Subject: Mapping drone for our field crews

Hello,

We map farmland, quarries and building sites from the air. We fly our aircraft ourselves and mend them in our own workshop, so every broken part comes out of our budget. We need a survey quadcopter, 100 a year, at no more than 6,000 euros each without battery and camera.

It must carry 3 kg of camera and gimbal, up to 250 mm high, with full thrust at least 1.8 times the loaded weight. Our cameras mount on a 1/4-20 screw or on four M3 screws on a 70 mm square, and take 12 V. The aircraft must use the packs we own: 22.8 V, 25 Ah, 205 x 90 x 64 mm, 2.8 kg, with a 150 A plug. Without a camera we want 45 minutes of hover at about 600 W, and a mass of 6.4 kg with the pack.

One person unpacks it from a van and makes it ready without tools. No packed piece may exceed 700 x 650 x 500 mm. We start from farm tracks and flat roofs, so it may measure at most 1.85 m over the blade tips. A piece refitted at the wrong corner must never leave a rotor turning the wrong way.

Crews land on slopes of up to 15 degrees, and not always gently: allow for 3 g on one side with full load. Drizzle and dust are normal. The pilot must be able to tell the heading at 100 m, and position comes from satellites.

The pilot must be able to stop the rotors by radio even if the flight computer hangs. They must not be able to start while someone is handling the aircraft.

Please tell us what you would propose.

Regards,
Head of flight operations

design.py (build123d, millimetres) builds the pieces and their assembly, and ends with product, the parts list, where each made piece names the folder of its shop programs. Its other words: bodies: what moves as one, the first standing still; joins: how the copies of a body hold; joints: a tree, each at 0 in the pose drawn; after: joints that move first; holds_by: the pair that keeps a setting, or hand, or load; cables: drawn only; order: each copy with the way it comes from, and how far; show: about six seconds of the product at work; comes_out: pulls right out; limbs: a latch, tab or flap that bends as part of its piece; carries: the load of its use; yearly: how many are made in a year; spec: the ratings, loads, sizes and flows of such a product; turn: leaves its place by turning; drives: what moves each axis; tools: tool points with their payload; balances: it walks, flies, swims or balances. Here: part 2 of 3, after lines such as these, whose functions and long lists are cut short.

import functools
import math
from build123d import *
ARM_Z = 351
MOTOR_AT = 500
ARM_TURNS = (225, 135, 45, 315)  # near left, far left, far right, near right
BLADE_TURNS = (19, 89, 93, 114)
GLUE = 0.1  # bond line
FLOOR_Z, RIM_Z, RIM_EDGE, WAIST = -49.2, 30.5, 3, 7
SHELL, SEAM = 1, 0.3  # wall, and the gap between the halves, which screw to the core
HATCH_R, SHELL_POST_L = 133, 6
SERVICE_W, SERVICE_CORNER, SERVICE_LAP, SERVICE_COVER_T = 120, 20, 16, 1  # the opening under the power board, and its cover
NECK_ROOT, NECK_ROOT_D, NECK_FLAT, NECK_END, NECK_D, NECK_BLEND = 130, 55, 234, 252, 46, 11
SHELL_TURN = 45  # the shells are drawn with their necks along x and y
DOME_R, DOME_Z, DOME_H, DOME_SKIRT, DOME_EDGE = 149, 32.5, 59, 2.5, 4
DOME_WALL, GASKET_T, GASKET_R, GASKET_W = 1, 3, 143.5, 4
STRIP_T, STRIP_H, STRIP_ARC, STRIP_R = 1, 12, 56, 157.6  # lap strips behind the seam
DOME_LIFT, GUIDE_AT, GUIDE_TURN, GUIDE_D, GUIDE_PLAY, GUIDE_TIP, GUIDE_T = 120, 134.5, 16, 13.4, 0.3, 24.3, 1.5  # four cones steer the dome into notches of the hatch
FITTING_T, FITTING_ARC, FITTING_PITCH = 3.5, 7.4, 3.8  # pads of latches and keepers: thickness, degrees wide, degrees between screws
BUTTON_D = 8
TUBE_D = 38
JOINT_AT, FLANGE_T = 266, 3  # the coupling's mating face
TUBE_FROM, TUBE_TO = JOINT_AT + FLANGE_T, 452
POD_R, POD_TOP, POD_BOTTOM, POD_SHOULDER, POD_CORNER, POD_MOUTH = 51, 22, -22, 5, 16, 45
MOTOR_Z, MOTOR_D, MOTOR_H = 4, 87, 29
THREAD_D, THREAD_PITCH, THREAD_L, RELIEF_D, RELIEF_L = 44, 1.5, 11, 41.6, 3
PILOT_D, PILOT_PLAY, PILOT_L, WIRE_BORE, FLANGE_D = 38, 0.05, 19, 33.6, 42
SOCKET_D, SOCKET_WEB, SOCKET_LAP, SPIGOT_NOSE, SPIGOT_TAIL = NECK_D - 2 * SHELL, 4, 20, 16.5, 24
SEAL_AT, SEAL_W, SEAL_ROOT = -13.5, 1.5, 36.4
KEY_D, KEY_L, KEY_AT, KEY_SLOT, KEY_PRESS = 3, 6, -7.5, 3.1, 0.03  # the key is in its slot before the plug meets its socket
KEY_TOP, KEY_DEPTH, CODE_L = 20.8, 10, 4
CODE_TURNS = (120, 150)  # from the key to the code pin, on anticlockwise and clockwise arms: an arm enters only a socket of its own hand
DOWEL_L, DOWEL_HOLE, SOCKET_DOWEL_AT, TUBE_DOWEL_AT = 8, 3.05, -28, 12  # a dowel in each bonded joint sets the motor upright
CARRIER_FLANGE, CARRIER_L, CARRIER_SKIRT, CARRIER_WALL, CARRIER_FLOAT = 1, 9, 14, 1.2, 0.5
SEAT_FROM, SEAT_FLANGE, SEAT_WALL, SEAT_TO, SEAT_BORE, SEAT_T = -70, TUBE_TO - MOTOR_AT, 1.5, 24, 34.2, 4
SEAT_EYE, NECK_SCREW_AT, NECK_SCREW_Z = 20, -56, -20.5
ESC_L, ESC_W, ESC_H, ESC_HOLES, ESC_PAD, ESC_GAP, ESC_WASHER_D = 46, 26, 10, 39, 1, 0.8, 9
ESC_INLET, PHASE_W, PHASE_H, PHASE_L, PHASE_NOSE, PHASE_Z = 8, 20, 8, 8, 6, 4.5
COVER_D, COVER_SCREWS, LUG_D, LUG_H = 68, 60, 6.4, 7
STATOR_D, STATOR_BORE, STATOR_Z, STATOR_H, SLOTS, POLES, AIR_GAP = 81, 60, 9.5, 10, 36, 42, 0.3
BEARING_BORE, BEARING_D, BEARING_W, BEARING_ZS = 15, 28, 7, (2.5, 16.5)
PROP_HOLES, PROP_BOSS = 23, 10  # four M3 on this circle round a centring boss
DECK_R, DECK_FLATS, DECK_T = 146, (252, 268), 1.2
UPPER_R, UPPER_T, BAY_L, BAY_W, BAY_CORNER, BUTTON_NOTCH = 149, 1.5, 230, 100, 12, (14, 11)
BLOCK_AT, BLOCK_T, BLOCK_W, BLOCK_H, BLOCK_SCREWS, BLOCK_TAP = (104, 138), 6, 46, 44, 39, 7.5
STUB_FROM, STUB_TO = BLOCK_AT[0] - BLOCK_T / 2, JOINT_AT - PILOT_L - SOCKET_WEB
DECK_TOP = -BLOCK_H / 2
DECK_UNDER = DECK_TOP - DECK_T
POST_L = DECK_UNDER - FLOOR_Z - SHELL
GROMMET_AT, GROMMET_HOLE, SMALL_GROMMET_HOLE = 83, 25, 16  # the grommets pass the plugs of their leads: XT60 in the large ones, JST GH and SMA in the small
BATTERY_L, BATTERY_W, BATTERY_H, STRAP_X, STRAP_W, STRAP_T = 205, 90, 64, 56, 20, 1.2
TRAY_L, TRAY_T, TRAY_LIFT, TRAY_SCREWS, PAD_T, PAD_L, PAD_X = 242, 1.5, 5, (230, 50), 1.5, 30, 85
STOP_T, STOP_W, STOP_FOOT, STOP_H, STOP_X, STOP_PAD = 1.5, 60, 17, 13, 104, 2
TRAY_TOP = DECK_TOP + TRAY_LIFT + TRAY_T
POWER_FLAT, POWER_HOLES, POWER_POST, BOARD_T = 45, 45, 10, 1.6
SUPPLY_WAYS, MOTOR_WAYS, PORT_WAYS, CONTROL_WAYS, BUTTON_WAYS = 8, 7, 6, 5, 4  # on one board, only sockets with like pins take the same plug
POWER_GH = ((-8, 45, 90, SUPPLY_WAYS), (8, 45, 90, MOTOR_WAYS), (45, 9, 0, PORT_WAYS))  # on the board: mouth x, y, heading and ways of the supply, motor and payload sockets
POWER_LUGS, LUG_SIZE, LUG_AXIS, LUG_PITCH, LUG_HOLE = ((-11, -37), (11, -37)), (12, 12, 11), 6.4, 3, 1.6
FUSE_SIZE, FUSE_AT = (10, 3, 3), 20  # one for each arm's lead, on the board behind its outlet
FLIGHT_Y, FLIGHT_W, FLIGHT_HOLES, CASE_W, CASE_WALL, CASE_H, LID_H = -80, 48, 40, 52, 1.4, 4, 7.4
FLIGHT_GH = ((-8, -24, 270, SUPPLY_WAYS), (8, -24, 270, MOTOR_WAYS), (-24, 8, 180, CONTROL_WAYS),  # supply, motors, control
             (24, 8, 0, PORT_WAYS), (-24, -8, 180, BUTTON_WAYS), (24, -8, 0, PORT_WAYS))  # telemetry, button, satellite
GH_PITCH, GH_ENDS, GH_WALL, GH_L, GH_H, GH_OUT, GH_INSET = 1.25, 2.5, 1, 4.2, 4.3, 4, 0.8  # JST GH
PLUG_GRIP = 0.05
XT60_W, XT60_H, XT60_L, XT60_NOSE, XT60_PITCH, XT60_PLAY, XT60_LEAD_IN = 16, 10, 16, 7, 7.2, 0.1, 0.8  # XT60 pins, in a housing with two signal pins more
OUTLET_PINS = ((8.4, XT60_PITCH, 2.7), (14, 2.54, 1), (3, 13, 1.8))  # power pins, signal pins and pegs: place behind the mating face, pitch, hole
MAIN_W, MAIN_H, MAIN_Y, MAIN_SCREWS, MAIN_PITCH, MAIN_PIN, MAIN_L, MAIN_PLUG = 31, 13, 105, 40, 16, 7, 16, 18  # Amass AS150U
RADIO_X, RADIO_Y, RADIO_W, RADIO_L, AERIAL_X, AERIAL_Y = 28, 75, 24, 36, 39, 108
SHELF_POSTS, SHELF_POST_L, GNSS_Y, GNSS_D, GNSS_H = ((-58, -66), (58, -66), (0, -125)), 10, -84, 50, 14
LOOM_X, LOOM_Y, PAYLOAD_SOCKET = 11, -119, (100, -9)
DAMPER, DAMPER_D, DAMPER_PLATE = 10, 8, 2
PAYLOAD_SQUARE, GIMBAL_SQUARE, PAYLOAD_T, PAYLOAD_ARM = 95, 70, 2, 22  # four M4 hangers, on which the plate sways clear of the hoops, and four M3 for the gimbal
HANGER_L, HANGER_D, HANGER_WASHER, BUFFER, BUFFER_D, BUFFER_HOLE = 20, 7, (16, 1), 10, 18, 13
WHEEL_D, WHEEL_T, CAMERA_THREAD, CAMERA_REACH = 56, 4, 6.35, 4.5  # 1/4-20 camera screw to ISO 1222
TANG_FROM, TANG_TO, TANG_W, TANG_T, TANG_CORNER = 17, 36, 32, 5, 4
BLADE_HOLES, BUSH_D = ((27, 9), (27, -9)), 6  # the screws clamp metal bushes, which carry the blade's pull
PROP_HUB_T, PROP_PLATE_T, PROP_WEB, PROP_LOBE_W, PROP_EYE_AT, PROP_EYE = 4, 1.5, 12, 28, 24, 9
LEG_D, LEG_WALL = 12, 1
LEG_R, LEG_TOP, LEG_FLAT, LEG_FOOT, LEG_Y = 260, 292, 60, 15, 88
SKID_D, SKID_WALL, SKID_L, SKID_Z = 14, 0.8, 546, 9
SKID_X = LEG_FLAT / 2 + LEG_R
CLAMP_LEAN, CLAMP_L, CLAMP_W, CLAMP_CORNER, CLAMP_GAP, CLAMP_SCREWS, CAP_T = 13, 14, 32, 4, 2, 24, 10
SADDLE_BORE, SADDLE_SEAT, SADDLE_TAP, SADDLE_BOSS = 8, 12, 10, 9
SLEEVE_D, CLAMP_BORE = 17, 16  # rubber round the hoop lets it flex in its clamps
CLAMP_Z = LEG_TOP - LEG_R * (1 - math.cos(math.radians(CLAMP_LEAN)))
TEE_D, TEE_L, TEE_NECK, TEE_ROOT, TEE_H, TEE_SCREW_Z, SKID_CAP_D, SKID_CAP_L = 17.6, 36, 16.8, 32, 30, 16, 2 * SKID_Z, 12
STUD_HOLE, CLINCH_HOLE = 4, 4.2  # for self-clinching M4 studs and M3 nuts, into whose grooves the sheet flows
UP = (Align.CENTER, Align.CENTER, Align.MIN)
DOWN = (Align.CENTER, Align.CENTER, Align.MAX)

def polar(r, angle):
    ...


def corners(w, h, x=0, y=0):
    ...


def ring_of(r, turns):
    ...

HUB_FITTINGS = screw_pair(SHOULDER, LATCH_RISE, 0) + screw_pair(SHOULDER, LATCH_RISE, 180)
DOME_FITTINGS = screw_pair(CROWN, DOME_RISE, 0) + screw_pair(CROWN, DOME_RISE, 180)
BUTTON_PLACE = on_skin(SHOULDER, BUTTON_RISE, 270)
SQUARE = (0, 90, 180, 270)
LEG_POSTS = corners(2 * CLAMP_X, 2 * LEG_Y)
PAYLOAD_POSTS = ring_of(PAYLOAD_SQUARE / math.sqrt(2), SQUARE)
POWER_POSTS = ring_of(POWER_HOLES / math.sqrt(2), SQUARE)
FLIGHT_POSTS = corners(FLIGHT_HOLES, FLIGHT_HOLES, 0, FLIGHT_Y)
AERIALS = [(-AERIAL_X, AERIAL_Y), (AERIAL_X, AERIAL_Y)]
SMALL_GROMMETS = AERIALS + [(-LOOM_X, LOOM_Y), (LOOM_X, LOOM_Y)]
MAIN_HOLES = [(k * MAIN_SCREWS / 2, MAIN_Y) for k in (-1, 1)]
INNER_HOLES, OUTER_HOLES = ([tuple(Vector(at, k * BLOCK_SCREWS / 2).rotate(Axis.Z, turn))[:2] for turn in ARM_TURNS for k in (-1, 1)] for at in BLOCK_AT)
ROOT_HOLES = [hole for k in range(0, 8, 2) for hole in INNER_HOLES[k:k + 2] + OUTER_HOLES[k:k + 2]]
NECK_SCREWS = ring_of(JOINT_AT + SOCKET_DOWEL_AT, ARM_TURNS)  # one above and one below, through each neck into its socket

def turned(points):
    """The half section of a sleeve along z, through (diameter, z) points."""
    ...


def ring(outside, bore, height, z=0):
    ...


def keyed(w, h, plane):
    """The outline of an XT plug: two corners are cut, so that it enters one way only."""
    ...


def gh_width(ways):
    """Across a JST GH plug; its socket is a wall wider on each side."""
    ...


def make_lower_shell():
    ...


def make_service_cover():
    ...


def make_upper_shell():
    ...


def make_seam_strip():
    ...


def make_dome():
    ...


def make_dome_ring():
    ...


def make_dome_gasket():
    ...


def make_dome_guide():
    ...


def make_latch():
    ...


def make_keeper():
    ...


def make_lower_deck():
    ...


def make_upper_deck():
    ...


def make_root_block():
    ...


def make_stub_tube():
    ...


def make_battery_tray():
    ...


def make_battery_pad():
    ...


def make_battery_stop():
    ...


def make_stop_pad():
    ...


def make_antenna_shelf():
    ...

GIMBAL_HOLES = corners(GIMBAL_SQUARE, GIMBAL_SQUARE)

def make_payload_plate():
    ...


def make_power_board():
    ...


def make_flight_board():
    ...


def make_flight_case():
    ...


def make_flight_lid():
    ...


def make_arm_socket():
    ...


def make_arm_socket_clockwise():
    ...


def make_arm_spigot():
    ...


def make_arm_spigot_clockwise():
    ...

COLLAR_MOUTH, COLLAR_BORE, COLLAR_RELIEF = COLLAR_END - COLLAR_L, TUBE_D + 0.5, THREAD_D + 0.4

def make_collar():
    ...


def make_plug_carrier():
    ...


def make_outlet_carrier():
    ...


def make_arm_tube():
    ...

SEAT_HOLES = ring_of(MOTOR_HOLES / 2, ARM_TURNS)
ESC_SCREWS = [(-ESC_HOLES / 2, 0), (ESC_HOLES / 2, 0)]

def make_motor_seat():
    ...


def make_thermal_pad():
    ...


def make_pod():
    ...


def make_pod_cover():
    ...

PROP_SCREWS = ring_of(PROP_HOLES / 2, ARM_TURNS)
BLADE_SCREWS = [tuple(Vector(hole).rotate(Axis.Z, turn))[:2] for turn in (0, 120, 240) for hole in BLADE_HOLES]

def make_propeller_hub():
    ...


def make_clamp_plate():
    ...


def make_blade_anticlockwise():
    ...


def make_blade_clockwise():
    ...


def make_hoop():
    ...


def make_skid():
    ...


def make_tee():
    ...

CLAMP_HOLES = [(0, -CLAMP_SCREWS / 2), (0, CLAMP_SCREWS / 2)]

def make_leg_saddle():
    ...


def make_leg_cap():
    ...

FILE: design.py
# ---------------------------------------------------------------- bought: the motor

def make_motor_base():
    low, high = BEARING_ZS
    with BuildPart() as base:
        revolve(turned([(BEARING_D, 0), (46, 0), (46, 5), (31, 5), (31, high + BEARING_W), (BEARING_D, high + BEARING_W), (BEARING_D, high - 1), (24, high - 1), (24, low + BEARING_W), (BEARING_D, low + BEARING_W)]))
        with BuildSketch(Plane.XY.offset(STATOR_Z)):
            Circle(STATOR_BORE / 2)
            Circle(STATOR_BORE / 2 - 1.5, mode=Mode.SUBTRACT)
            with PolarLocations(22, 6):
                Rectangle(14, 2.5)
        extrude(amount=STATOR_H)
        with Locations(*SEAT_HOLES):
            Cylinder(4 / 2, 5, align=UP, mode=Mode.SUBTRACT)
    return base.part


def make_motor_stator():
    with BuildPart() as stator:
        with BuildSketch():
            Circle(STATOR_BORE / 2 + 2)
            Circle(STATOR_BORE / 2, mode=Mode.SUBTRACT)
            with PolarLocations(STATOR_D / 2 - 5, SLOTS):
                Rectangle(9, 2.2)
            with PolarLocations(STATOR_D / 2 - 0.6, SLOTS):
                Rectangle(1, 5.4)
        extrude(amount=STATOR_H)
    return stator.part


def make_motor_windings():
    with BuildPart() as coil:
        with BuildSketch(Plane.YZ.offset(STATOR_BORE / 2 + 2.5)), Locations((0, STATOR_H / 2)):
            RectangleRounded(5.2, STATOR_H + 4, 2)
            Rectangle(2.2, STATOR_H, mode=Mode.SUBTRACT)
        extrude(amount=6.5)
    with BuildPart() as windings:
        add(ring(STATOR_BORE + 8, STATOR_BORE + 3, 1.5, -2.5))  # the links from coil to coil
        with PolarLocations(0, SLOTS):
            add(coil.part)
    return windings.part


def make_motor_bell():
    (low, high), roof = BEARING_ZS, MOTOR_H - 5
    with BuildPart() as bell:  # flux ring, spoked end bell and hollow shaft
        revolve(turned([(6, MOTOR_H + 3.5), (PROP_BOSS - 1, MOTOR_H + 3.5), (PROP_BOSS - 0.04, MOTOR_H + 3), (PROP_BOSS - 0.04, MOTOR_H), (32, MOTOR_H), (36, MOTOR_H - 2), (MOTOR_D - 5, MOTOR_H - 2.5),
                        (MOTOR_D, roof), (MOTOR_D, 7), (MOTOR_D - 2.4, 7), (MOTOR_D - 2.4, roof - 1), (MOTOR_D - 6, roof + 0.5), (33, roof + 0.5), (32, roof), (18, roof), (18, high + BEARING_W),
                        (BEARING_BORE, high + BEARING_W), (BEARING_BORE, low), (14.3, low), (14.3, low - 1.1), (BEARING_BORE, low - 1.1), (BEARING_BORE, 0.4), (11, 0.4), (11, roof), (6, roof + 2)]))
        with BuildSketch(Plane.XY.offset(MOTOR_H)) as windows:
            Circle(38)
            Circle(21, mode=Mode.SUBTRACT)
            with PolarLocations(30, 6):
                Rectangle(30, 9, mode=Mode.SUBTRACT)
            fillet(windows.vertices(), 3)
        extrude(amount=-6, mode=Mode.SUBTRACT)
        with Locations(*PROP_SCREWS):
            Hole(3 / 2)
    return bell.part


def make_motor_magnets():
    with BuildPart() as magnets:
        with BuildSketch():
            Circle(MOTOR_D / 2 - 1.2)
            Circle(STATOR_D / 2 + AIR_GAP, mode=Mode.SUBTRACT)
            with PolarLocations(STATOR_D / 2, POLES):
                Rectangle(3, 1, mode=Mode.SUBTRACT)
        extrude(amount=STATOR_H)
    return magnets.part


def make_motor_bearing_inner_ring():
    return ring(19.2, BEARING_BORE, BEARING_W)


def make_motor_bearing_outer_ring():
    with BuildPart() as outer:  # with its shields
        add(ring(BEARING_D, 24.4, BEARING_W))
        add(ring(24.4, 19.3, BEARING_W - 0.6, 0.3))
    return outer.part


def make_motor_circlip():
    with BuildPart() as clip:
        add(ring(19, 14.3, 1))
        Box(20, 3, 2, align=(Align.MIN, Align.CENTER, Align.CENTER), mode=Mode.SUBTRACT)
    return clip.part


# ---------------------------------------------------------------- bought: electrics

def cased(length, width, height, corner=2):
    with BuildPart() as case:
        with BuildSketch():
            RectangleRounded(length, width, corner)
        extrude(amount=height)
        chamfer(case.edges().group_by(Axis.Z)[-1], 0.6)
    return case.part


ESC_INLET_PLACE = Plane((-ESC_L / 2 - ESC_INLET, 0, ESC_H / 2), x_dir=(0, -1, 0), z_dir=(1, 0, 0)).location
PHASE_PLACE = Plane((0, -ESC_W / 2, PHASE_Z), x_dir=(1, 0, 0), z_dir=(0, 1, 0)).location


def phase_nose(grip):
    with BuildPart() as nose:
        extrude(keyed(PHASE_W - 2, PHASE_H - 2 + grip, Plane.XY), PHASE_NOSE)
    return nose.part


def make_motor_plug():
    with BuildPart() as plug:
        extrude(keyed(PHASE_W, PHASE_H, Plane.XY), -PHASE_L)
        add(phase_nose(PLUG_GRIP))
    return plug.part


def make_speed_controller():
    with BuildPart() as case:
        add(cased(ESC_L, ESC_W, ESC_H, 3))
        with Locations((0, 0, ESC_H)), GridLocations(4, 0, 7, 1):
            Box(2, ESC_W, 3, mode=Mode.SUBTRACT)  # fins
        with Locations(*ESC_SCREWS):
            Hole(3.2 / 2)
        with Locations(ESC_INLET_PLACE):
            add(xt60_plug(ESC_INLET + 1))
        with Locations(PHASE_PLACE):
            add(phase_nose(0), mode=Mode.SUBTRACT)
    return case.part


def make_battery():
    with BuildPart() as pack:
        Box(BATTERY_L, BATTERY_W, BATTERY_H, align=UP)
        fillet(pack.edges(), 3)
    return pack.part


def make_battery_strap():
    height = TRAY_T + PAD_T + BATTERY_H
    with BuildPart() as strap:
        for grow, mode in ((STRAP_T, Mode.ADD), (0, Mode.SUBTRACT)):
            with BuildSketch(Plane.YZ) as loop:
                with Locations((0, height / 2)):
                    Rectangle(BATTERY_W + 2 * grow, height + 2 * grow)
                fillet(loop.vertices().group_by(Axis.Y)[-1], 3 + grow)
            extrude(amount=STRAP_W / 2, both=True, mode=mode)
        with Locations((0, 0, height + STRAP_T)):
            Box(STRAP_W, 56, STRAP_T, align=UP)  # the hook-and-loop lap
    return strap.part


def xt60_socket(length):
    """Along z, with the mating face at z = 0. The two signal pins are left out"""
    with BuildPart() as socket:
        extrude(keyed(XT60_W, XT60_H, Plane.XY), -length)
        extrude(keyed(XT60_W - 2 - 2 * XT60_PLAY, XT60_H - 2 - 2 * XT60_PLAY, Plane.XY), XT60_NOSE)
        chamfer(socket.edges().group_by(Axis.Z)[-1], XT60_LEAD_IN)
        with GridLocations(XT60_PITCH, 0, 2, 1):
            Cylinder(3.5 / 2, XT60_NOSE, align=UP, mode=Mode.SUBTRACT)
    return socket.part


def xt60_plug(length):
    with BuildPart() as plug:
        extrude(keyed(XT60_W, XT60_H, Plane.XY), length)
        extrude(keyed(XT60_W - 2, XT60_H - 2, Plane.XY), XT60_NOSE + 0.3, mode=Mode.SUBTRACT)
        chamfer(plug.faces().sort_by(Axis.Z)[0].inner_wires()[0].edges(), XT60_LEAD_IN / 2)
        with Locations((0, 0, 1)), GridLocations(XT60_PITCH, 0, 2, 1):
            Cylinder((3.5 + PLUG_GRIP) / 2, XT60_NOSE, align=UP)
    return plug.part


def make_power_plug():
    return xt60_plug(XT60_L)


def make_battery_socket():
    with BuildPart() as socket:
        with BuildSketch():
            RectangleRounded(MAIN_SCREWS + 8, MAIN_H + 4, 4)
            with GridLocations(MAIN_SCREWS, 0, 2, 1):
                Circle(3.2 / 2, mode=Mode.SUBTRACT)
        extrude(amount=3)
        extrude(keyed(MAIN_W, MAIN_H, Plane.XY), MAIN_L)
        extrude(keyed(MAIN_W - 2, MAIN_H - 2, Plane.XY.offset(MAIN_L)), -10.3, mode=Mode.SUBTRACT)
        with Locations((0, 0, -2)), GridLocations(MAIN_PITCH, 0, 2, 1):
            Cylinder((MAIN_PIN + PLUG_GRIP) / 2, MAIN_L + 1, align=UP)
    return socket.part


def make_battery_plug():
    with BuildPart() as plug:
        extrude(keyed(MAIN_W, MAIN_H, Plane.XY), MAIN_PLUG)
        extrude(keyed(MAIN_W - 2, MAIN_H - 2, Plane.XY), -10)
        with GridLocations(MAIN_PITCH, 0, 2, 1):
            Cylinder(MAIN_PIN / 2, 10, align=DOWN, mode=Mode.SUBTRACT)
    return plug.part


def gh_socket(ways):
    with BuildPart() as socket:  # its mouth at x = 0 faces +x
        Box(GH_L, gh_width(ways) + 2 * GH_WALL, GH_H, align=(Align.MAX, Align.CENTER, Align.MIN))
        with Locations((0, 0, GH_H / 2)):
            Box(6, gh_width(ways), GH_H - 1.4, mode=Mode.SUBTRACT)
    return socket.part


def gh_plug(ways):
    with BuildPart() as plug:
        with Locations((0, 0, GH_H / 2)):
            Box(6, gh_width(ways), GH_H - 1.4 + PLUG_GRIP)
            Box(GH_OUT, gh_width(ways), GH_H - 0.6, align=(Align.MIN, Align.CENTER, Align.CENTER))
    return plug.part


def make_signal_socket():
    return gh_socket(PORT_WAYS)


def make_signal_plug():
    return gh_plug(PORT_WAYS)


def make_eight_way_socket():
    return gh_socket(SUPPLY_WAYS)


def make_eight_way_plug():
    return gh_plug(SUPPLY_WAYS)


def make_seven_way_socket():
    return gh_socket(MOTOR_WAYS)


def make_seven_way_plug():
    return gh_plug(MOTOR_WAYS)


def make_five_way_socket():
    return gh_socket(CONTROL_WAYS)


def make_five_way_plug():
    return gh_plug(CONTROL_WAYS)


def make_four_way_socket():
    return gh_socket(BUTTON_WAYS)


def make_four_way_plug():
    return gh_plug(BUTTON_WAYS)


def radio(height):
    with BuildPart() as case:
        add(cased(RADIO_W, RADIO_L, height))
        with Locations((0, -RADIO_L / 2, GH_H / 2 + 0.4)):
            Box(gh_width(PORT_WAYS), 6, GH_H - 1.4, mode=Mode.SUBTRACT)  # JST GH socket
    return case.part


def make_satellite_receiver():
    with BuildPart() as puck:
        Cylinder(GNSS_D / 2, GNSS_H, align=UP)
        fillet(puck.edges().sort_by(Axis.Z)[-1], 6)
    return puck.part


def make_aerial():
    with BuildPart() as aerial:  # an SMA bulkhead, with the stub along +z
        revolve(turned([(0, -8), (6.35, -8), (6.35, 0), (9.5, 0), (9.5, 9), (8, 11), (7, 34), (4, 36), (0, 36)]))
    return aerial.part


def make_payload_socket():
    with BuildPart() as socket:
        revolve(turned([(0, -9), (8, -9), (8, -6), (12, -6), (12, 0), (15, 0), (15, 1.5), (12, 1.5), (12, 7), (9.4, 7), (9.4, 1), (0, 1)]))
        with PolarLocations(2.5, 4):
            Cylinder(0.5, 6, align=UP)
    return socket.part


def make_arming_button():
    with BuildPart() as button:
        revolve(turned([(0, -18), (6.5, -18), (6.5, -10), (BUTTON_D, -10), (BUTTON_D, 0), (10, 0), (10, 0.6), (8.6, 1.4), (6.4, 1.4), (6.4, 0.6), (5.4, 0.6), (5.4, 1.7), (0, 1.7)]))
    return button.part


# ---------------------------------------------------------------- bought: hardware

def screw(d, length, head, key):
    """head: (diameter, z) points from the bearing face up; key: across the hexagon socket."""
    top = head[-1][1]
    with BuildPart() as piece:
        revolve(turned([(0, -length), (0.77 * d, -length), (d, 0.12 * d - length), *head, (0, top)]))
        with BuildSketch(Plane.XY.offset(top)):
            RegularPolygon(key / 2, 6, major_radius=False)
        extrude(amount=-0.35 * d, mode=Mode.SUBTRACT)
    return piece.part


def button_screw(d, length):
    across, high, key = {2.5: (4.7, 1.4, 1.5), 3: (5.7, 1.65, 2), 4: (7.6, 2.2, 2.5)}[d]
    return screw(d, length, [(d, 0), (across, 0), (across, 0.15 * high), (0.9 * across, 0.4 * high), (0.45 * across, high)], key)


def cap_screw(d, length):
    across, key = {3: (5.5, 2.5), 4: (7, 3)}[d]
    return screw(d, length, [(d, 0), (across, 0), (across, 0.9 * d), (0.9 * across, d)], key)


def make_cover_screw():
    with BuildPart() as piece:
        revolve(turned([(0, -6.5), (0.4, -6.5), (2.2, -4.7), (2.2, 0), (4.2, 0), (4.2, 1.1), (2.8, 1.8), (0, 1.8)]))
        with Locations((0, 0, 1.8)), PolarLocations(0, 2, angular_range=180):
            Box(2.2, 0.5, 1.8, mode=Mode.SUBTRACT)
    return piece.part


def hexagon(bore, flats, height, collar=0):
    """A nut or standoff; collar: the height of a lock nut's insert."""
    with BuildPart() as piece:
        with BuildSketch():
            RegularPolygon(flats / 2, 6, major_radius=False)
        extrude(amount=height)
        edge = 0.07 * flats
        revolve(turned([(0, 0), (0.98 * flats, 0), (1.18 * flats, edge), (1.18 * flats, height - edge), (0.98 * flats, height), (0, height)]), mode=Mode.INTERSECT)
        if collar:
            Cylinder(0.46 * flats, height + collar, align=UP)
        Hole(bore / 2)
    return piece.part


def dowel(d, length):
    with BuildPart() as pin:
        Cylinder(d / 2, length, align=UP)
        chamfer(pin.edges().filter_by(GeomType.CIRCLE), d / 10)
    return pin.part


def grommet(hole, bore, outside):
    with BuildPart() as piece:
        revolve(turned([(bore, -2), (outside - 1, -2), (outside, 0), (hole, 0), (hole, DECK_T), (outside, DECK_T), (outside - 1, DECK_T + 2), (bore, DECK_T + 2)]))
    return piece.part


def damper_plate():
    """A hexagon, by which a spanner holds the damper while its nut or screw is tightened."""
    with BuildPart() as piece:
        with BuildSketch():
            RegularPolygon(DAMPER_D / 2, 6, major_radius=False)
        extrude(amount=DAMPER_PLATE)
    return piece.part


def make_damper_bush():
    with BuildPart() as bush:
        with Locations((0, 0, -DAMPER_PLATE)):
            add(damper_plate())
        Cylinder(4.6 / 2, 4.6, align=DOWN)
        Cylinder(3 / 2, 4, align=DOWN, mode=Mode.SUBTRACT)
    return bush.part


def make_damper_body():
    with BuildPart() as body:
        revolve(turned([(0, DAMPER_PLATE), (DAMPER_D, DAMPER_PLATE), (DAMPER_D, DAMPER - DAMPER_PLATE), (4.6, DAMPER - DAMPER_PLATE), (4.6, DAMPER - 4.6), (0, DAMPER - 4.6)]))
    return body.part


def make_buffer_body():
    top, foot, neck, bore = BUFFER + PAYLOAD_T, HANGER_WASHER[0] / 2 - 1, BUFFER_HOLE / 2, BUFFER_HOLE / 2 - 1
    with BuildPart() as body:  # a hollow ball, buttoned into the payload plate, that stands on its hanger's washer
        with BuildSketch(Plane.XZ):
            with BuildLine():
                outside = ThreePointArc((foot, 0), (BUFFER_D / 2, BUFFER / 2), (neck + 1.5, BUFFER))
                inside = ThreePointArc((foot - 1.5, 1.5), (BUFFER_D / 2 - 1.5, BUFFER / 2), (bore, BUFFER - 0.5))
                Polyline(outside @ 1, (neck, BUFFER), (neck, top), (neck + 1.5, top), (neck + 0.5, top + 1.5), (bore, top + 1.5), inside @ 1)
                Polyline(outside @ 0, (HANGER_D / 2, 0), (HANGER_D / 2, 1.5), inside @ 0)
            make_face()
        revolve()
    return body.part


def make_camera_screw():
    with BuildPart() as piece:
        with BuildSketch():
            Circle(WHEEL_D / 2)
            with PolarLocations(WHEEL_D / 2 + 1, 24):
                Circle(2, mode=Mode.SUBTRACT)
        extrude(amount=WHEEL_T)
        tip = -PAYLOAD_T - CAMERA_REACH
        revolve(turned([(0, tip), (CAMERA_THREAD - 1.4, tip), (CAMERA_THREAD, tip + 0.7), (CAMERA_THREAD, 0), (0, 0)]))
    return piece.part


def o_ring(bore, cord):
    with BuildPart() as seal:
        Torus((bore + cord) / 2, cord / 2)
    return seal.part


def make_tray_foot():
    with BuildPart() as foot:
        revolve(turned([(0, 0), (10, 0), (8.4, -TRAY_LIFT), (0, -TRAY_LIFT)]))
    return foot.part


def make_skid_cap():
    with BuildPart() as cap:
        with Locations((0, 0, 2)):
            Cylinder(SKID_CAP_D / 2, SKID_CAP_L, align=DOWN)
        fillet(cap.edges().sort_by(Axis.Z)[-1], 3)
        Cylinder((SKID_D - 0.4) / 2, SKID_CAP_L, align=DOWN, mode=Mode.SUBTRACT)
    return cap.part


def make_fitting_screw():
    return button_screw(2.5, 10)


def make_fitting_nut():
    return hexagon(2.5, 5, 2, 0.75)


def make_button_nut():
    return hexagon(BUTTON_D, 10, 2)


def make_root_screw():
    return button_screw(3, 8)


def make_floor_post():
    return hexagon(4, 7, POST_L)


def make_post_stud():
    with BuildPart() as stud:
        revolve(turned([(0, 0), (4, 0), (4, 9.5), (3.1, 10), (0, 10)]))
    return stud.part


def make_shell_post():
    with BuildPart() as post:
        add(hexagon(3, 5.5, SHELL_POST_L))
        revolve(turned([(0, -8), (2.3, -8), (3, -7.6), (3, 0), (4, 0), (4, 1.2), (0, 1.2)]))
    return post.part


def make_rim_screw():
    return button_screw(3, 5)


def make_shell_screw():
    return button_screw(3, 8)


def make_grommet():
    return grommet(GROMMET_HOLE, 20, 30)


def make_small_grommet():
    return grommet(SMALL_GROMMET_HOLE, 12, 21)


def make_tray_spacer():
    return ring(6, 3.2, TRAY_LIFT)


def make_tray_screw():
    return button_screw(3, 16)


def make_deck_nut():
    return hexagon(3, 5.5, 2.4, 1.6)


def make_socket_screw():
    return button_screw(3, 10)


def make_board_post():
    return hexagon(3, 5.5, POWER_POST)


def make_board_screw():
    return button_screw(3, 6)


def make_power_outlet():
    with BuildPart() as outlet:
        add(xt60_socket(XT60_L))
        with BuildSketch(Plane.XZ.offset(-XT60_H / 2)):
            for back, pitch, hole in OUTLET_PINS:
                with Locations((-pitch / 2, -back), (pitch / 2, -back)):
                    Circle(hole / 2 - 0.15)
        extrude(amount=BOARD_T + 1, both=True)
    return outlet.part


def make_battery_terminal():
    return cased(*LUG_SIZE, 1)


def make_arm_fuse():
    return cased(*FUSE_SIZE, 1)


def make_damper_stud():
    with BuildPart() as stud:
        add(damper_plate())
        revolve(turned([(0, -8), (2.3, -8), (3, -7.6), (3, 0), (0, 0)]))
    return stud.part


def make_flight_screw():
    return button_screw(3, 16)


def make_control_receiver():
    return radio(11)


def make_telemetry_radio():
    return radio(13)


def make_aerial_nut():
    return hexagon(6.35, 8, 2)


def make_payload_socket_nut():
    return hexagon(12, 15, 2.5)


def make_hanger_spacer():
    return ring(HANGER_D, 4.3, HANGER_L)


def make_hanger_washer():
    return ring(HANGER_WASHER[0], 4.3, HANGER_WASHER[1])


def make_hanger_screw():
    return button_screw(4, 35)


def make_gimbal_nut():
    with BuildPart() as nut:
        revolve(turned([(3, -0.9), (CLINCH_HOLE, -0.9), (CLINCH_HOLE, 0), (6.3, 0), (6.3, 1.5), (3, 1.5)]))
    return nut.part


def make_key_pin():
    return dowel(KEY_D, KEY_L)


def make_code_pin():
    return dowel(KEY_D, CODE_L)


def make_root_dowel():
    return dowel(KEY_D, DOWEL_L)


def make_tube_dowel():
    return dowel(KEY_D, CODE_L)


def make_o_ring():
    return o_ring(36, 1)


def make_collar_o_ring():
    return o_ring(FLANGE_D, 1.5)


def make_arm_outlet():
    return xt60_socket(XT60_L / 2)


def make_neck_screw():
    return button_screw(3, 6)


def make_controller_washer():
    return ring(ESC_WASHER_D, 4.3, ESC_GAP)


def make_controller_screw():
    return button_screw(3, 14)


def make_motor_screw():
    return screw(4, 8, [(4, -2.48), (8.96, 0)], 2.5)


def make_motor_wave_washer():
    return ring(27.6, 24.4, 1)


def make_propeller_screw():
    return cap_screw(3, 8)


def make_blade_screw():
    return button_screw(3, 12)


def make_blade_bush():
    return ring(BUSH_D, 3.2, TANG_T)


def make_saddle_screw():
    return button_screw(4, 16)


def make_clamp_screw():
    return button_screw(3, 20)


def make_leg_sleeve():
    return ring(SLEEVE_D, LEG_D, CLAMP_L, -CLAMP_L / 2)


def make_tee_screw():
    return button_screw(3, 25)


def make_tee_nut():
    return hexagon(3, 5.5, 2.4, 1.6)


# ---------------------------------------------------------------- places

OVER = Rot(180, 0, 0)
ALONG = Rot(0, 90, 0)  # z runs out along the arm
FLATWAYS = ALONG * Rot(0, 0, 90)
HUB = Pos(0, 0, ARM_Z)
ARMS = [HUB * Rot(0, 0, turn) for turn in ARM_TURNS]
SIDES = [HUB, HUB * Rot(0, 0, 180)]
COUPLINGS = [arm * Pos(JOINT_AT, 0, 0) for arm in ARMS]
PODS = [arm * Pos(MOTOR_AT, 0, 0) for arm in ARMS]
MOTORS = [pod * Pos(0, 0, MOTOR_Z) for pod in PODS]
ROTORS = [HUB * Pos(*polar(MOTOR_AT, turn), MOTOR_Z) * Rot(0, 0, blades) for turn, blades in zip(ARM_TURNS, BLADE_TURNS)]
CLAMPS = [Pos(x, y, CLAMP_Z) * Rot(0, 0, 180 * (x < 0)) for x, y in LEG_POSTS]
TEES = [Pos(x, y, SKID_Z) for x, y in corners(2 * SKID_X, 2 * LEG_Y)]
POWER = HUB * Pos(0, 0, DECK_UNDER - POWER_POST) * OVER
FLIGHT = HUB * Pos(0, FLIGHT_Y, DECK_TOP + DAMPER + CASE_H)
UPPER_TOP = BLOCK_H / 2 + UPPER_T
SHELF_Z = UPPER_TOP + SHELF_POST_L
FLOOR_INSIDE = FLOOR_Z + SHELL
OUTLET_AT, PLUG_AT = CARRIER_FLANGE - PILOT_L, -SPIGOT_NOSE - CARRIER_FLANGE  # each half is bonded flush with its carrier, so that the arm seats on its flange, not on the plug
ESC_Z = MOTOR_Z - SEAT_T - ESC_GAP
BELLY_Z = FLOOR_Z - SERVICE_COVER_T
HANGER_Z = BELLY_Z - HANGER_WASHER[1] - HANGER_L
PAYLOAD = HUB * Pos(0, 0, HANGER_Z + BUFFER) * Rot(0, 0, 45)
WHEEL_LIFT = BELLY_Z - HANGER_Z - BUFFER - PAYLOAD_T - WHEEL_T  # the service cover keeps the camera screw in its hole
CONTROLLERS = [pod * Pos(0, 0, ESC_Z) * OVER for pod in PODS]
TANG_Z = MOTOR_H + PROP_HUB_T
BLADES = [Pos(0, 0, TANG_Z + TANG_T / 2) * Rot(0, 0, turn) for turn in (0, 120, 240)]


def each(frames, *places):
    return [frame * place for frame in frames for place in places]


def level(points, z, turn=Location(), frames=(HUB,)):
    return each(frames, *[Pos(x, y, z) * turn for x, y in points])


def radial(x, r, turn=0):
    """The place of a pin whose outer end lies r from an arm's axis, turned about it from +y."""
    return Pos(x, 0, 0) * Rot(turn, 0, 0) * Pos(0, r, 0) * Rot(90, 0, 0)


OUTLETS = [POWER * Rot(0, 0, -turn) * Pos(POWER_FLAT, 0, BOARD_T + XT60_H / 2) * FLATWAYS * Rot(0, 0, 180) for turn in ARM_TURNS]
RADIOS = level([(-RADIO_X, RADIO_Y), (RADIO_X, RADIO_Y)], DECK_TOP)
GH_NAMES = {PORT_WAYS: "Signal", SUPPLY_WAYS: "Eight-way", MOTOR_WAYS: "Seven-way", CONTROL_WAYS: "Five-way", BUTTON_WAYS: "Four-way"}
GH_SOCKETS = [(ways, board * Pos(x, y, BOARD_T) * Rot(0, 0, turn) * Pos(-GH_INSET, 0, 0)) for board, sockets in ((POWER, POWER_GH), (FLIGHT, FLIGHT_GH)) for x, y, turn, ways in sockets]
GH_PLUGS = GH_SOCKETS + [(PORT_WAYS, place) for place in each(RADIOS, Pos(0, -RADIO_L / 2, 0.4) * Rot(0, 0, 270))]

at = {
    "Lower shell": [HUB * Rot(0, 0, SHELL_TURN)],
    "Upper shell": [HUB * Rot(0, 0, SHELL_TURN)],
    "Seam strip": [HUB * Rot(0, 0, turn - STRIP_ARC / 2) for turn in SQUARE],
    "Dome": [HUB],
    "Dome gasket": [HUB * Pos(0, 0, RIM_Z)],
    "Dome guide": SIDES,
    "Dome ring": [HUB * Pos(0, 0, DOME_Z)],
    "Latch": SIDES,
    "Keeper": SIDES,
    "Fitting screw": [HUB * place * Pos(0, 0, FITTING_T) for place in HUB_FITTINGS + DOME_FITTINGS],
    "Fitting nut": [HUB * place * Pos(0, 0, -wall) * OVER for places, wall in ((HUB_FITTINGS, SHELL + 0.07), (DOME_FITTINGS, DOME_WALL + GUIDE_T + 0.04)) for place in places],
    "Arming button": [HUB * BUTTON_PLACE],
    "Button nut": [HUB * BUTTON_PLACE * Pos(0, 0, -SHELL - 0.3) * OVER],
    "Lower deck": [HUB * Pos(0, 0, DECK_UNDER)],
    "Upper deck": [HUB * Pos(0, 0, BLOCK_H / 2)],
    "Root block": each(ARMS, *[Pos(x, 0, 0) * FLATWAYS for x in BLOCK_AT]),
    "Root screw": level(ROOT_HOLES, DECK_UNDER, OVER) + level(INNER_HOLES, UPPER_TOP),
    "Shell post": level(OUTER_HOLES, UPPER_TOP),
    "Rim screw": level(OUTER_HOLES, RIM_Z),
    "Shell screw": level(NECK_SCREWS, -NECK_D / 2, OVER) + level(NECK_SCREWS, NECK_D / 2),
    "Root dowel": each(ARMS, *[radial(x, BLOCK_W / 2 - 0.2) for x in BLOCK_AT], radial(JOINT_AT + SOCKET_DOWEL_AT, SOCKET_D / 2 - 0.2)),
    "Stub tube": each(ARMS, Pos(STUB_FROM, 0, 0) * ALONG),
    "Floor post": level(LEG_POSTS + PAYLOAD_POSTS, FLOOR_INSIDE),
    "Post stud": level(LEG_POSTS + PAYLOAD_POSTS, DECK_TOP, OVER),
    "Grommet": level(ring_of(GROMMET_AT, ARM_TURNS), DECK_UNDER),
    "Small grommet": level(SMALL_GROMMETS, DECK_UNDER),
    "Battery tray": [HUB * Pos(0, 0, TRAY_TOP - TRAY_T)],
    "Tray spacer": level(corners(*TRAY_SCREWS), DECK_TOP),
    "Tray foot": level(corners(2 * PAD_X, BATTERY_W - 12), DECK_TOP + TRAY_LIFT),
    "Battery stop": each(SIDES, Pos(STOP_X, 0, TRAY_TOP)),
    "Stop pad": each(SIDES, Pos(STOP_X, 0, TRAY_TOP)),
    "Tray screw": level(corners(*TRAY_SCREWS), TRAY_TOP + STOP_T),
    "Deck nut": level(FLIGHT_POSTS + MAIN_HOLES + corners(*TRAY_SCREWS), DECK_UNDER, OVER),
    "Battery pad": level([(-PAD_X, 0), (PAD_X, 0)], TRAY_TOP),
    "Battery": [HUB * Pos(0, 0, TRAY_TOP + PAD_T)],
    "Battery strap": level([(-STRAP_X, 0), (STRAP_X, 0)], TRAY_TOP - TRAY_T),
    "Battery socket": [HUB * Pos(0, MAIN_Y, DECK_TOP)],
    "Socket screw": level(MAIN_HOLES, DECK_TOP + 3),
    "Battery plug": [HUB * Pos(0, MAIN_Y, DECK_TOP + MAIN_L)],
    "Power board": [POWER],
    "Board post": level(POWER_POSTS, DECK_UNDER - POWER_POST) + level(SHELF_POSTS, UPPER_TOP),
    "Board screw": level(POWER_POSTS, DECK_TOP) + level(POWER_POSTS, BOARD_T, frames=[POWER]) + level(SHELF_POSTS, BLOCK_H / 2, OVER) + level(SHELF_POSTS, SHELF_Z + TRAY_T),
    "Power outlet": OUTLETS,
    "Battery terminal": level(POWER_LUGS, BOARD_T, frames=[POWER]),
    "Arm fuse": each([POWER], *[Rot(0, 0, -turn) * Pos(FUSE_AT, 0, BOARD_T) for turn in ARM_TURNS]),
    "Power plug": each(COUPLINGS, Pos(PLUG_AT, 0, 0) * FLATWAYS) + OUTLETS,
    **{f"{name} socket": [place for ways, place in GH_SOCKETS if ways == size] for size, name in GH_NAMES.items()},
    **{f"{name} plug": [place for ways, place in GH_PLUGS if ways == size] for size, name in GH_NAMES.items()},
    "Damper stud": level(FLIGHT_POSTS, DECK_TOP),
    "Damper body": level(FLIGHT_POSTS, DECK_TOP),
    "Damper bush": level(FLIGHT_POSTS, DECK_TOP + DAMPER),
    "Flight case": [FLIGHT * Pos(0, 0, -CASE_H)],
    "Flight board": [FLIGHT],

    "Flight lid": [FLIGHT * Pos(0, 0, BOARD_T + LID_H) * OVER],
    "Flight screw": level(corners(FLIGHT_HOLES, FLIGHT_HOLES), BOARD_T + LID_H, frames=[FLIGHT]),
    "Control receiver": RADIOS[:1],
    "Telemetry radio": RADIOS[1:],
    "Aerial": level(AERIALS, FLOOR_Z, OVER),
    "Aerial nut": level(AERIALS, FLOOR_INSIDE),
    "Antenna shelf": [HUB * Pos(0, 0, SHELF_Z)],
    "Satellite receiver": [HUB * Pos(0, GNSS_Y, SHELF_Z + TRAY_T)],
    "Payload socket": level([PAYLOAD_SOCKET], FLOOR_Z, OVER),
    "Payload socket nut": level([PAYLOAD_SOCKET], FLOOR_INSIDE),
    "Service cover": [HUB * Pos(0, 0, BELLY_Z)],
    "Hanger washer": level(PAYLOAD_POSTS, BELLY_Z, OVER) + level(PAYLOAD_POSTS, HANGER_Z, OVER),
    "Hanger spacer": level(PAYLOAD_POSTS, HANGER_Z),
    "Hanger screw": level(PAYLOAD_POSTS, HANGER_Z - HANGER_WASHER[1], OVER),
    "Buffer body": level(PAYLOAD_POSTS, HANGER_Z),
    "Payload plate": [PAYLOAD],
    "Gimbal nut": level(GIMBAL_HOLES, PAYLOAD_T, frames=[PAYLOAD]),
    "Camera screw": [PAYLOAD * Pos(0, 0, PAYLOAD_T)],
    "Arm socket": each(COUPLINGS[::2], ALONG),
    "Arm socket clockwise": each(COUPLINGS[1::2], ALONG),
    "Arm spigot": each(COUPLINGS[::2], ALONG),
    "Arm spigot clockwise": each(COUPLINGS[1::2], ALONG),
    "Collar": each(COUPLINGS, ALONG),
    "Key pin": each(COUPLINGS, radial(KEY_AT, KEY_TOP)),
    "Code pin": [coupling * radial(KEY_AT, KEY_TOP, CODE_TURNS[k % 2]) for k, coupling in enumerate(COUPLINGS)],
    "Tube dowel": each(COUPLINGS, radial(FLANGE_T + TUBE_DOWEL_AT, TUBE_D / 2 - GLUE, -90)),
    "O-ring": each(COUPLINGS, Pos(SEAL_AT, 0, 0) * ALONG),
    "Collar O-ring": each(COUPLINGS, Pos(FLANGE_T / 2, 0, 0) * ALONG),  # squeezed between collar and flange, its drag locks the collar
    "Outlet carrier": each(COUPLINGS, Pos(OUTLET_AT, 0, 0) * FLATWAYS * OVER),
    "Plug carrier": each(COUPLINGS, Pos(PLUG_AT, 0, 0) * FLATWAYS),
    "Arm outlet": each(COUPLINGS, Pos(OUTLET_AT, 0, 0) * FLATWAYS) + each(CONTROLLERS, ESC_INLET_PLACE),
    "Yellow arm tube": each(ARMS[::3], Pos(TUBE_FROM, 0, 0) * FLATWAYS),
    "Black arm tube": each(ARMS[1:3], Pos(TUBE_FROM, 0, 0) * FLATWAYS),
    "Motor seat": PODS,
    "Yellow pod": PODS[::3],
    "Black pod": PODS[1:3],
    "Neck screw": each(PODS, Pos(NECK_SCREW_AT, 0, NECK_SCREW_Z) * OVER),
    "Yellow pod cover": each(PODS[::3], Pos(0, 0, POD_BOTTOM)),
    "Black pod cover": each(PODS[1:3], Pos(0, 0, POD_BOTTOM)),
    "Cover screw": level(ring_of(COVER_SCREWS / 2, (0, 120, 240)), POD_BOTTOM, OVER, PODS),
    "Thermal pad": each(PODS, Pos(0, 0, ESC_Z)),
    "Controller washer": level(ESC_SCREWS, ESC_Z, frames=PODS),
    "Speed controller": CONTROLLERS,
    "Motor plug": each(CONTROLLERS, PHASE_PLACE),
    "Controller screw": level(ESC_SCREWS, ESC_Z - ESC_H, OVER, PODS),
    "Motor screw": level(SEAT_HOLES, MOTOR_Z - SEAT_T, OVER, PODS),
    "Motor base": MOTORS,
    "Motor stator": each(MOTORS, Pos(0, 0, STATOR_Z)),
    "Motor windings": each(MOTORS, Pos(0, 0, STATOR_Z)),
    "Motor bearing outer ring": each(MOTORS, *[Pos(0, 0, z) for z in BEARING_ZS]),
    "Motor wave washer": each(MOTORS, Pos(0, 0, BEARING_ZS[1] - 1)),
    "Motor bell": ROTORS,
    "Motor magnets": each(ROTORS, Pos(0, 0, STATOR_Z)),
    "Motor bearing inner ring": each(ROTORS, *[Pos(0, 0, z) for z in BEARING_ZS]),
    "Motor circlip": each(ROTORS, Pos(0, 0, BEARING_ZS[0] - 1)),
    "Propeller hub": each(ROTORS, Pos(0, 0, MOTOR_H)),
    "Propeller screw": level(PROP_SCREWS, TANG_Z, frames=ROTORS),
    "Blade anticlockwise": each(ROTORS[::2], *BLADES),
    "Blade clockwise": each(ROTORS[1::2], *BLADES),
    "Clamp plate": each(ROTORS, Pos(0, 0, TANG_Z + TANG_T)),
    "Blade bush": level(BLADE_SCREWS, TANG_Z, frames=ROTORS),
    "Blade screw": level(BLADE_SCREWS, TANG_Z + TANG_T + PROP_PLATE_T, frames=ROTORS),
    "Leg saddle": CLAMPS,
    "Saddle screw": each(CLAMPS, Pos(0, 0, SADDLE_SEAT) * OVER),
    "Leg cap": CLAMPS,
    "Clamp screw": level(CLAMP_HOLES, -CLAMP_GAP - CAP_T, OVER, CLAMPS),
    "Hoop": [Pos(0, y, 0) for y in (-LEG_Y, LEG_Y)],
    "Leg sleeve": each(CLAMPS, Rot(0, 90 + CLAMP_LEAN, 0)),
    "Tee": TEES,
    "Tee screw": each(TEES, Pos(-TEE_D / 2, 0, TEE_SCREW_Z) * Rot(0, -90, 0)),
    "Tee nut": each(TEES, Pos(TEE_D / 2, 0, TEE_SCREW_Z) * ALONG),
    "Skid": [Pos(x, 0, SKID_Z) * Rot(90, 0, 0) for x in (-SKID_X, SKID_X)],
    "Skid cap": [Pos(x, y, SKID_Z) * Rot(-math.copysign(90, y), 0, 0) for x, y in corners(2 * SKID_X, SKID_L)],
}


def copies(name, piece):
    return [place * piece for place in at[name]]


if __name__ == "__main__":
    assembly = Compound(children=[
        *copies("Lower shell", make_lower_shell()),  # Lower shell
        *copies("Upper shell", make_upper_shell()),  # Upper shell
        *copies("Seam strip", make_seam_strip()),  # Seam strip
        *copies("Dome", make_dome()),  # Dome
        *copies("Dome gasket", make_dome_gasket()),  # Dome gasket
        *copies("Dome guide", make_dome_guide()),  # Dome guide
        *copies("Dome ring", make_dome_ring()),  # Dome ring
        *copies("Latch", make_latch()),  # Latch
        *copies("Keeper", make_keeper()),  # Keeper
        *copies("Fitting screw", make_fitting_screw()),  # Fitting screw
        *copies("Fitting nut", make_fitting_nut()),  # Fitting nut
        *copies("Arming button", make_arming_button()),  # Arming button
        *copies("Button nut", make_button_nut()),  # Button nut
        *copies("Lower deck", make_lower_deck()),  # Lower deck
        *copies("Upper deck", make_upper_deck()),  # Upper deck
        *copies("Root block", make_root_block()),  # Root block
        *copies("Root screw", make_root_screw()),  # Root screw
        *copies("Shell post", make_shell_post()),  # Shell post
        *copies("Rim screw", make_rim_screw()),  # Rim screw
        *copies("Shell screw", make_shell_screw()),  # Shell screw
        *copies("Root dowel", make_root_dowel()),  # Root dowel
        *copies("Stub tube", make_stub_tube()),  # Stub tube
        *copies("Floor post", make_floor_post()),  # Floor post
        *copies("Post stud", make_post_stud()),  # Post stud
        *copies("Grommet", make_grommet()),  # Grommet
        *copies("Small grommet", make_small_grommet()),  # Small grommet
        *copies("Battery tray", make_battery_tray()),  # Battery tray
        *copies("Tray spacer", make_tray_spacer()),  # Tray spacer
        *copies("Tray foot", make_tray_foot()),  # Tray foot
        *copies("Battery stop", make_battery_stop()),  # Battery stop
        *copies("Stop pad", make_stop_pad()),  # Stop pad
        *copies("Tray screw", make_tray_screw()),  # Tray screw
        *copies("Deck nut", make_deck_nut()),  # Deck nut
        *copies("Battery pad", make_battery_pad()),  # Battery pad
        *copies("Battery", make_battery()),  # Battery
        *copies("Battery strap", make_battery_strap()),  # Battery strap
        *copies("Battery socket", make_battery_socket()),  # Battery socket
        *copies("Socket screw", make_socket_screw()),  # Socket screw
        *copies("Battery plug", make_battery_plug()),  # Battery plug
        *copies("Power board", make_power_board()),  # Power board
        *copies("Board post", make_board_post()),  # Board post
        *copies("Board screw", make_board_screw()),  # Board screw
        *copies("Power outlet", make_power_outlet()),  # Power outlet
        *copies("Battery terminal", make_battery_terminal()),  # Battery terminal
        *copies("Arm fuse", make_arm_fuse()),  # Arm fuse
        *copies("Power plug", make_power_plug()),  # Power plug
        *copies("Signal socket", make_signal_socket()),  # Signal socket
        *copies("Signal plug", make_signal_plug()),  # Signal plug
        *copies("Eight-way socket", make_eight_way_socket()),  # Eight-way socket
        *copies("Eight-way plug", make_eight_way_plug()),  # Eight-way plug
        *copies("Seven-way socket", make_seven_way_socket()),  # Seven-way socket
        *copies("Seven-way plug", make_seven_way_plug()),  # Seven-way plug
        *copies("Five-way socket", make_five_way_socket()),  # Five-way socket
        *copies("Five-way plug", make_five_way_plug()),  # Five-way plug
        *copies("Four-way socket", make_four_way_socket()),  # Four-way socket
        *copies("Four-way plug", make_four_way_plug()),  # Four-way plug
        *copies("Damper stud", make_damper_stud()),  # Damper stud
        *copies("Damper body", make_damper_body()),  # Damper body
        *copies("Damper bush", make_damper_bush()),  # Damper bush
        *copies("Flight case", make_flight_case()),  # Flight case
        *copies("Flight board", make_flight_board()),  # Flight board
        *copies("Flight lid", make_flight_lid()),  # Flight lid
        *copies("Flight screw", make_flight_screw()),  # Flight screw
        *copies("Control receiver", make_control_receiver()),  # Control receiver
        *copies("Telemetry radio", make_telemetry_radio()),  # Telemetry radio
        *copies("Aerial", make_aerial()),  # Aerial
        *copies("Aerial nut", make_aerial_nut()),  # Aerial nut
        *copies("Antenna shelf", make_antenna_shelf()),  # Antenna shelf
        *copies("Satellite receiver", make_satellite_receiver()),  # Satellite receiver
        *copies("Payload socket", make_payload_socket()),  # Payload socket
        *copies("Payload socket nut", make_payload_socket_nut()),  # Payload socket nut
        *copies("Service cover", make_service_cover()),  # Service cover
        *copies("Hanger washer", make_hanger_washer()),  # Hanger washer
        *copies("Hanger spacer", make_hanger_spacer()),  # Hanger spacer
        *copies("Hanger screw", make_hanger_screw()),  # Hanger screw
        *copies("Buffer body", make_buffer_body()),  # Buffer body
        *copies("Payload plate", make_payload_plate()),  # Payload plate
        *copies("Gimbal nut", make_gimbal_nut()),  # Gimbal nut
        *copies("Camera screw", make_camera_screw()),  # Camera screw
        *copies("Arm socket", make_arm_socket()),  # Arm socket
        *copies("Arm socket clockwise", make_arm_socket_clockwise()),  # Arm socket clockwise
        *copies("Arm spigot", make_arm_spigot()),  # Arm spigot
        *copies("Arm spigot clockwise", make_arm_spigot_clockwise()),  # Arm spigot clockwise
        *copies("Collar", make_collar()),  # Collar
        *copies("Key pin", make_key_pin()),  # Key pin
        *copies("Code pin", make_code_pin()),  # Code pin
        *copies("Tube dowel", make_tube_dowel()),  # Tube dowel
        *copies("O-ring", make_o_ring()),  # O-ring
        *copies("Collar O-ring", make_collar_o_ring()),  # Collar O-ring
        *copies("Plug carrier", make_plug_carrier()),  # Plug carrier
        *copies("Outlet carrier", make_outlet_carrier()),  # Outlet carrier
        *copies("Arm outlet", make_arm_outlet()),  # Arm outlet
        *copies("Yellow arm tube", make_arm_tube()),  # Yellow arm tube
        *copies("Black arm tube", make_arm_tube()),  # Black arm tube
        *copies("Motor seat", make_motor_seat()),  # Motor seat
        *copies("Yellow pod", make_pod()),  # Yellow pod
        *copies("Black pod", make_pod()),  # Black pod
        *copies("Neck screw", make_neck_screw()),  # Neck screw
        *copies("Yellow pod cover", make_pod_cover()),  # Yellow pod cover
        *copies("Black pod cover", make_pod_cover()),  # Black pod cover
        *copies("Cover screw", make_cover_screw()),  # Cover screw
        *copies("Thermal pad", make_thermal_pad()),  # Thermal pad
        *copies("Controller washer", make_controller_washer()),  # Controller washer
        *copies("Speed controller", make_speed_controller()),  # Speed controller
        *copies("Motor plug", make_motor_plug()),  # Motor plug
        *copies("Controller screw", make_controller_screw()),  # Controller screw
        *copies("Motor screw", make_motor_screw()),  # Motor screw
        *copies("Motor base", make_motor_base()),  # Motor base
        *copies("Motor stator", make_motor_stator()),  # Motor stator
        *copies("Motor windings", make_motor_windings()),  # Motor windings
        *copies("Motor bearing outer ring", make_motor_bearing_outer_ring()),  # Motor bearing outer ring
        *copies("Motor wave washer", make_motor_wave_washer()),  # Motor wave washer
        *copies("Motor bell", make_motor_bell()),  # Motor bell
        *copies("Motor magnets", make_motor_magnets()),  # Motor magnets
        *copies("Motor bearing inner ring", make_motor_bearing_inner_ring()),  # Motor bearing inner ring
        *copies("Motor circlip", make_motor_circlip()),  # Motor circlip
        *copies("Propeller hub", make_propeller_hub()),  # Propeller hub
        *copies("Propeller screw", make_propeller_screw()),  # Propeller screw
        *copies("Blade anticlockwise", make_blade_anticlockwise()),  # Blade anticlockwise
        *copies("Blade clockwise", make_blade_clockwise()),  # Blade clockwise
        *copies("Clamp plate", make_clamp_plate()),  # Clamp plate
        *copies("Blade bush", make_blade_bush()),  # Blade bush
        *copies("Blade screw", make_blade_screw()),  # Blade screw
        *copies("Leg saddle", make_leg_saddle()),  # Leg saddle
        *copies("Saddle screw", make_saddle_screw()),  # Saddle screw
        *copies("Leg cap", make_leg_cap()),  # Leg cap
        *copies("Clamp screw", make_clamp_screw()),  # Clamp screw
        *copies("Hoop", make_hoop()),  # Hoop
        *copies("Leg sleeve", make_leg_sleeve()),  # Leg sleeve
        *copies("Tee", make_tee()),  # Tee
        *copies("Tee screw", make_tee_screw()),  # Tee screw
        *copies("Tee nut", make_tee_nut()),  # Tee nut
        *copies("Skid", make_skid()),  # Skid
        *copies("Skid cap", make_skid_cap()),  # Skid cap
    ])


# ---------------------------------------------------------------- product

def all_of(*names):
    return [f"{name}-{k + 1}" for name in names for k in range(len(at[name]))]


def share(k, *names):
    """The copies of those pieces that belong to arm k."""
    return [copy for name in names for n in [len(at[name]) // 4] for copy in all_of(name)[k * n:(k + 1) * n]]


def painted(k, name):
    return f"{'Yellow' if k in (0, 3) else 'Black'} {name}-{k // 2 + 1}"


def handed(k, name):
    return f"{name}{' clockwise' * (k % 2)}-{k // 2 + 1}"


def blades_of(k):
    return all_of("Blade clockwise" if k % 2 else "Blade anticlockwise")[3 * (k // 2):][:3]


def gh_copies(kind, ports):
    """The copy of the socket or plug at each of those ports."""
    sizes = [ways for ways, place in ports]
    return [f"{GH_NAMES[ways]} {kind}-{sizes[:k + 1].count(ways)}" for k, ways in enumerate(sizes)]


def world(place, point=(0, 0, 0)):
    return [round(v, 3) for v in (place * Pos(*point)).position]


def heading(place, way=(0, 0, 1)):
    return [round(v, 5) for v in ((place * Pos(*way)).position - place.position).normalized()]


def made(folder, material, finish, **more):
    return {"folder": folder, "material": material, "finish": finish, **more}


def bought(name, material, finish, grams, *threads, **more):
    return {"bought": name, "material": material, "finish": finish, "grams": grams, **({"threads": list(threads)} if threads else {}), **more}


def thread(male, d, pitch, start, end, place=(0, 0)):
    return {"male": male, "d": d, "pitch": pitch, "from": [*place, start], "to": [*place, end]}


YELLOW, BLACK, NYLON, ANODISED = "#e8a60c paint", "#1b1c20 paint", "black plastic", "black anodised"
AL6061, AL7075, LAMINATE = "aluminium 6061-T6", "aluminium 7075-T6", "phenolic laminate"
MOTOR = "brushless outrunner motor 8110, 150 KV, 24 V 20 A, 32 A peak, 36N42P"
MOTOR_FIXED = ("Motor base", "Motor stator", "Motor windings", "Motor bearing outer ring", "Motor wave washer")
MOTOR_TURNING = ("Motor bell", "Motor magnets", "Motor bearing inner ring", "Motor circlip")
DAMPER_NAME = "silicone buffer mount 8 x 10 M3 with hexagon plates, stud 8 mm and tapped hole"
POWER_SOCKETS, FLIGHT_SOCKETS = gh_copies("socket", GH_SOCKETS)[:len(POWER_GH)], gh_copies("socket", GH_SOCKETS)[len(POWER_GH):]
LOOM_PLUGS = gh_copies("plug", GH_PLUGS)

pieces = {
    "Lower shell": made("lower_shell", "PC-ABS", BLACK),
    "Upper shell": made("upper_shell", "PC-ABS", BLACK),
    "Seam strip": made("seam_strip", "PC-ABS", NYLON),
    "Service cover": made("service_cover", "PC-ABS", NYLON),
    "Dome": made("dome", "ASA", YELLOW),
    "Dome gasket": made("dome_gasket", "foam", "black foam"),  # soft sealing foam, about 5 kPa when squeezed by a third
    "Dome guide": made("dome_guide", "PA12", NYLON),
    "Dome ring": made("dome_ring", AL6061, ANODISED),
    "Latch": made("latch", "PA12", NYLON),
    "Keeper": made("keeper", "PA12", "grey plastic"),
    "Lower deck": made("lower_deck", AL6061, ANODISED),
    "Upper deck": made("upper_deck", AL6061, ANODISED),
    "Root block": made("root_block", AL6061, "aluminium"),
    "Stub tube": made("stub_tube", AL6061, ANODISED),
    "Battery tray": made("battery_tray", LAMINATE, NYLON),
    "Battery stop": made("battery_stop", "aluminium 5052-H32", "aluminium"),
    "Battery pad": made("battery_pad", "rubber EPDM", "black rubber"),
    "Stop pad": made("stop_pad", "foam", "black foam"),
    "Power board": made("power_board", "FR4", "green"),
    "Flight board": made("flight_board", "FR4", "green"),
    "Flight case": made("flight_case", "PA12", "grey plastic"),
    "Flight lid": made("flight_lid", "PA12", "grey plastic"),
    "Antenna shelf": made("antenna_shelf", LAMINATE, NYLON),
    "Payload plate": made("payload_plate", AL6061, ANODISED),
    "Arm socket": made("arm_socket", AL7075, ANODISED, threads=[thread(True, THREAD_D, THREAD_PITCH, 0, -THREAD_L)]),
    "Arm socket clockwise": made("arm_socket_clockwise", AL7075, ANODISED, threads=[thread(True, THREAD_D, THREAD_PITCH, 0, -THREAD_L)]),
    "Arm spigot": made("arm_spigot", AL7075, ANODISED),
    "Arm spigot clockwise": made("arm_spigot_clockwise", AL7075, ANODISED),
    "Collar": made("collar", AL7075, ANODISED, threads=[thread(False, THREAD_D, THREAD_PITCH, COLLAR_MOUTH, FLANGE_T - RELIEF_L)]),
    "Plug carrier": made("plug_carrier", "PA12", NYLON),
    "Outlet carrier": made("outlet_carrier", "PA12", NYLON),
    "Yellow arm tube": made("arm_tube", AL6061, YELLOW),
    "Black arm tube": made("arm_tube", AL6061, BLACK),
    "Motor seat": made("motor_seat", AL6061, "aluminium"),
    "Yellow pod": made("pod", "PA12", YELLOW),
    "Black pod": made("pod", "PA12", BLACK),
    "Yellow pod cover": made("pod_cover", "PA12", YELLOW),
    "Black pod cover": made("pod_cover", "PA12", BLACK),
    "Thermal pad": made("thermal_pad", "silicone", "grey rubber"),
    "Propeller hub": made("propeller_hub", AL7075, ANODISED),
    "Clamp plate": made("clamp_plate", AL7075, ANODISED),
    "Leg saddle": made("leg_saddle", AL6061, ANODISED),
    "Leg cap": made("leg_cap", AL6061, ANODISED),
    "Hoop": made("hoop", AL7075, ANODISED),
    "Tee": made("tee", "PA12", NYLON),
    "Skid": made("skid", AL6061, ANODISED),

    **{f"Blade {hand}": bought(f"carbon propeller blade 26 x 11 inches, {hand}, from a balanced set of three", "carbon fibre on a foam core", "#2c2d31 plastic", 29) for hand in ("anticlockwise", "clockwise")},
    "Blade bush": bought("aluminium round spacer M3 x 5, plain, outside 6", "aluminium", "aluminium", 0.27),
    "Motor base": bought(MOTOR, "aluminium 7075", ANODISED, 33, *[thread(False, 4, 0.7, 0, 5, hole) for hole in SEAT_HOLES]),
    "Motor stator": bought(MOTOR, "silicon steel", "steel", 85),
    "Motor windings": bought(MOTOR, "copper", "copper", 53),
    "Motor bearing outer ring": bought(MOTOR, "bearing steel", "steel", 10),
    "Motor wave washer": bought(MOTOR, "spring steel", "steel", 0.5),
    "Motor bell": bought(MOTOR, "aluminium and steel", ANODISED, 56, *[thread(False, 3, 0.5, MOTOR_H, MOTOR_H - 5, hole) for hole in PROP_SCREWS]),
    "Motor magnets": bought(MOTOR, "neodymium", "nickel", 25),
    "Motor bearing inner ring": bought(MOTOR, "bearing steel", "steel", 5),
    "Motor circlip": bought(MOTOR, "spring steel", "blackened steel", 0.7),
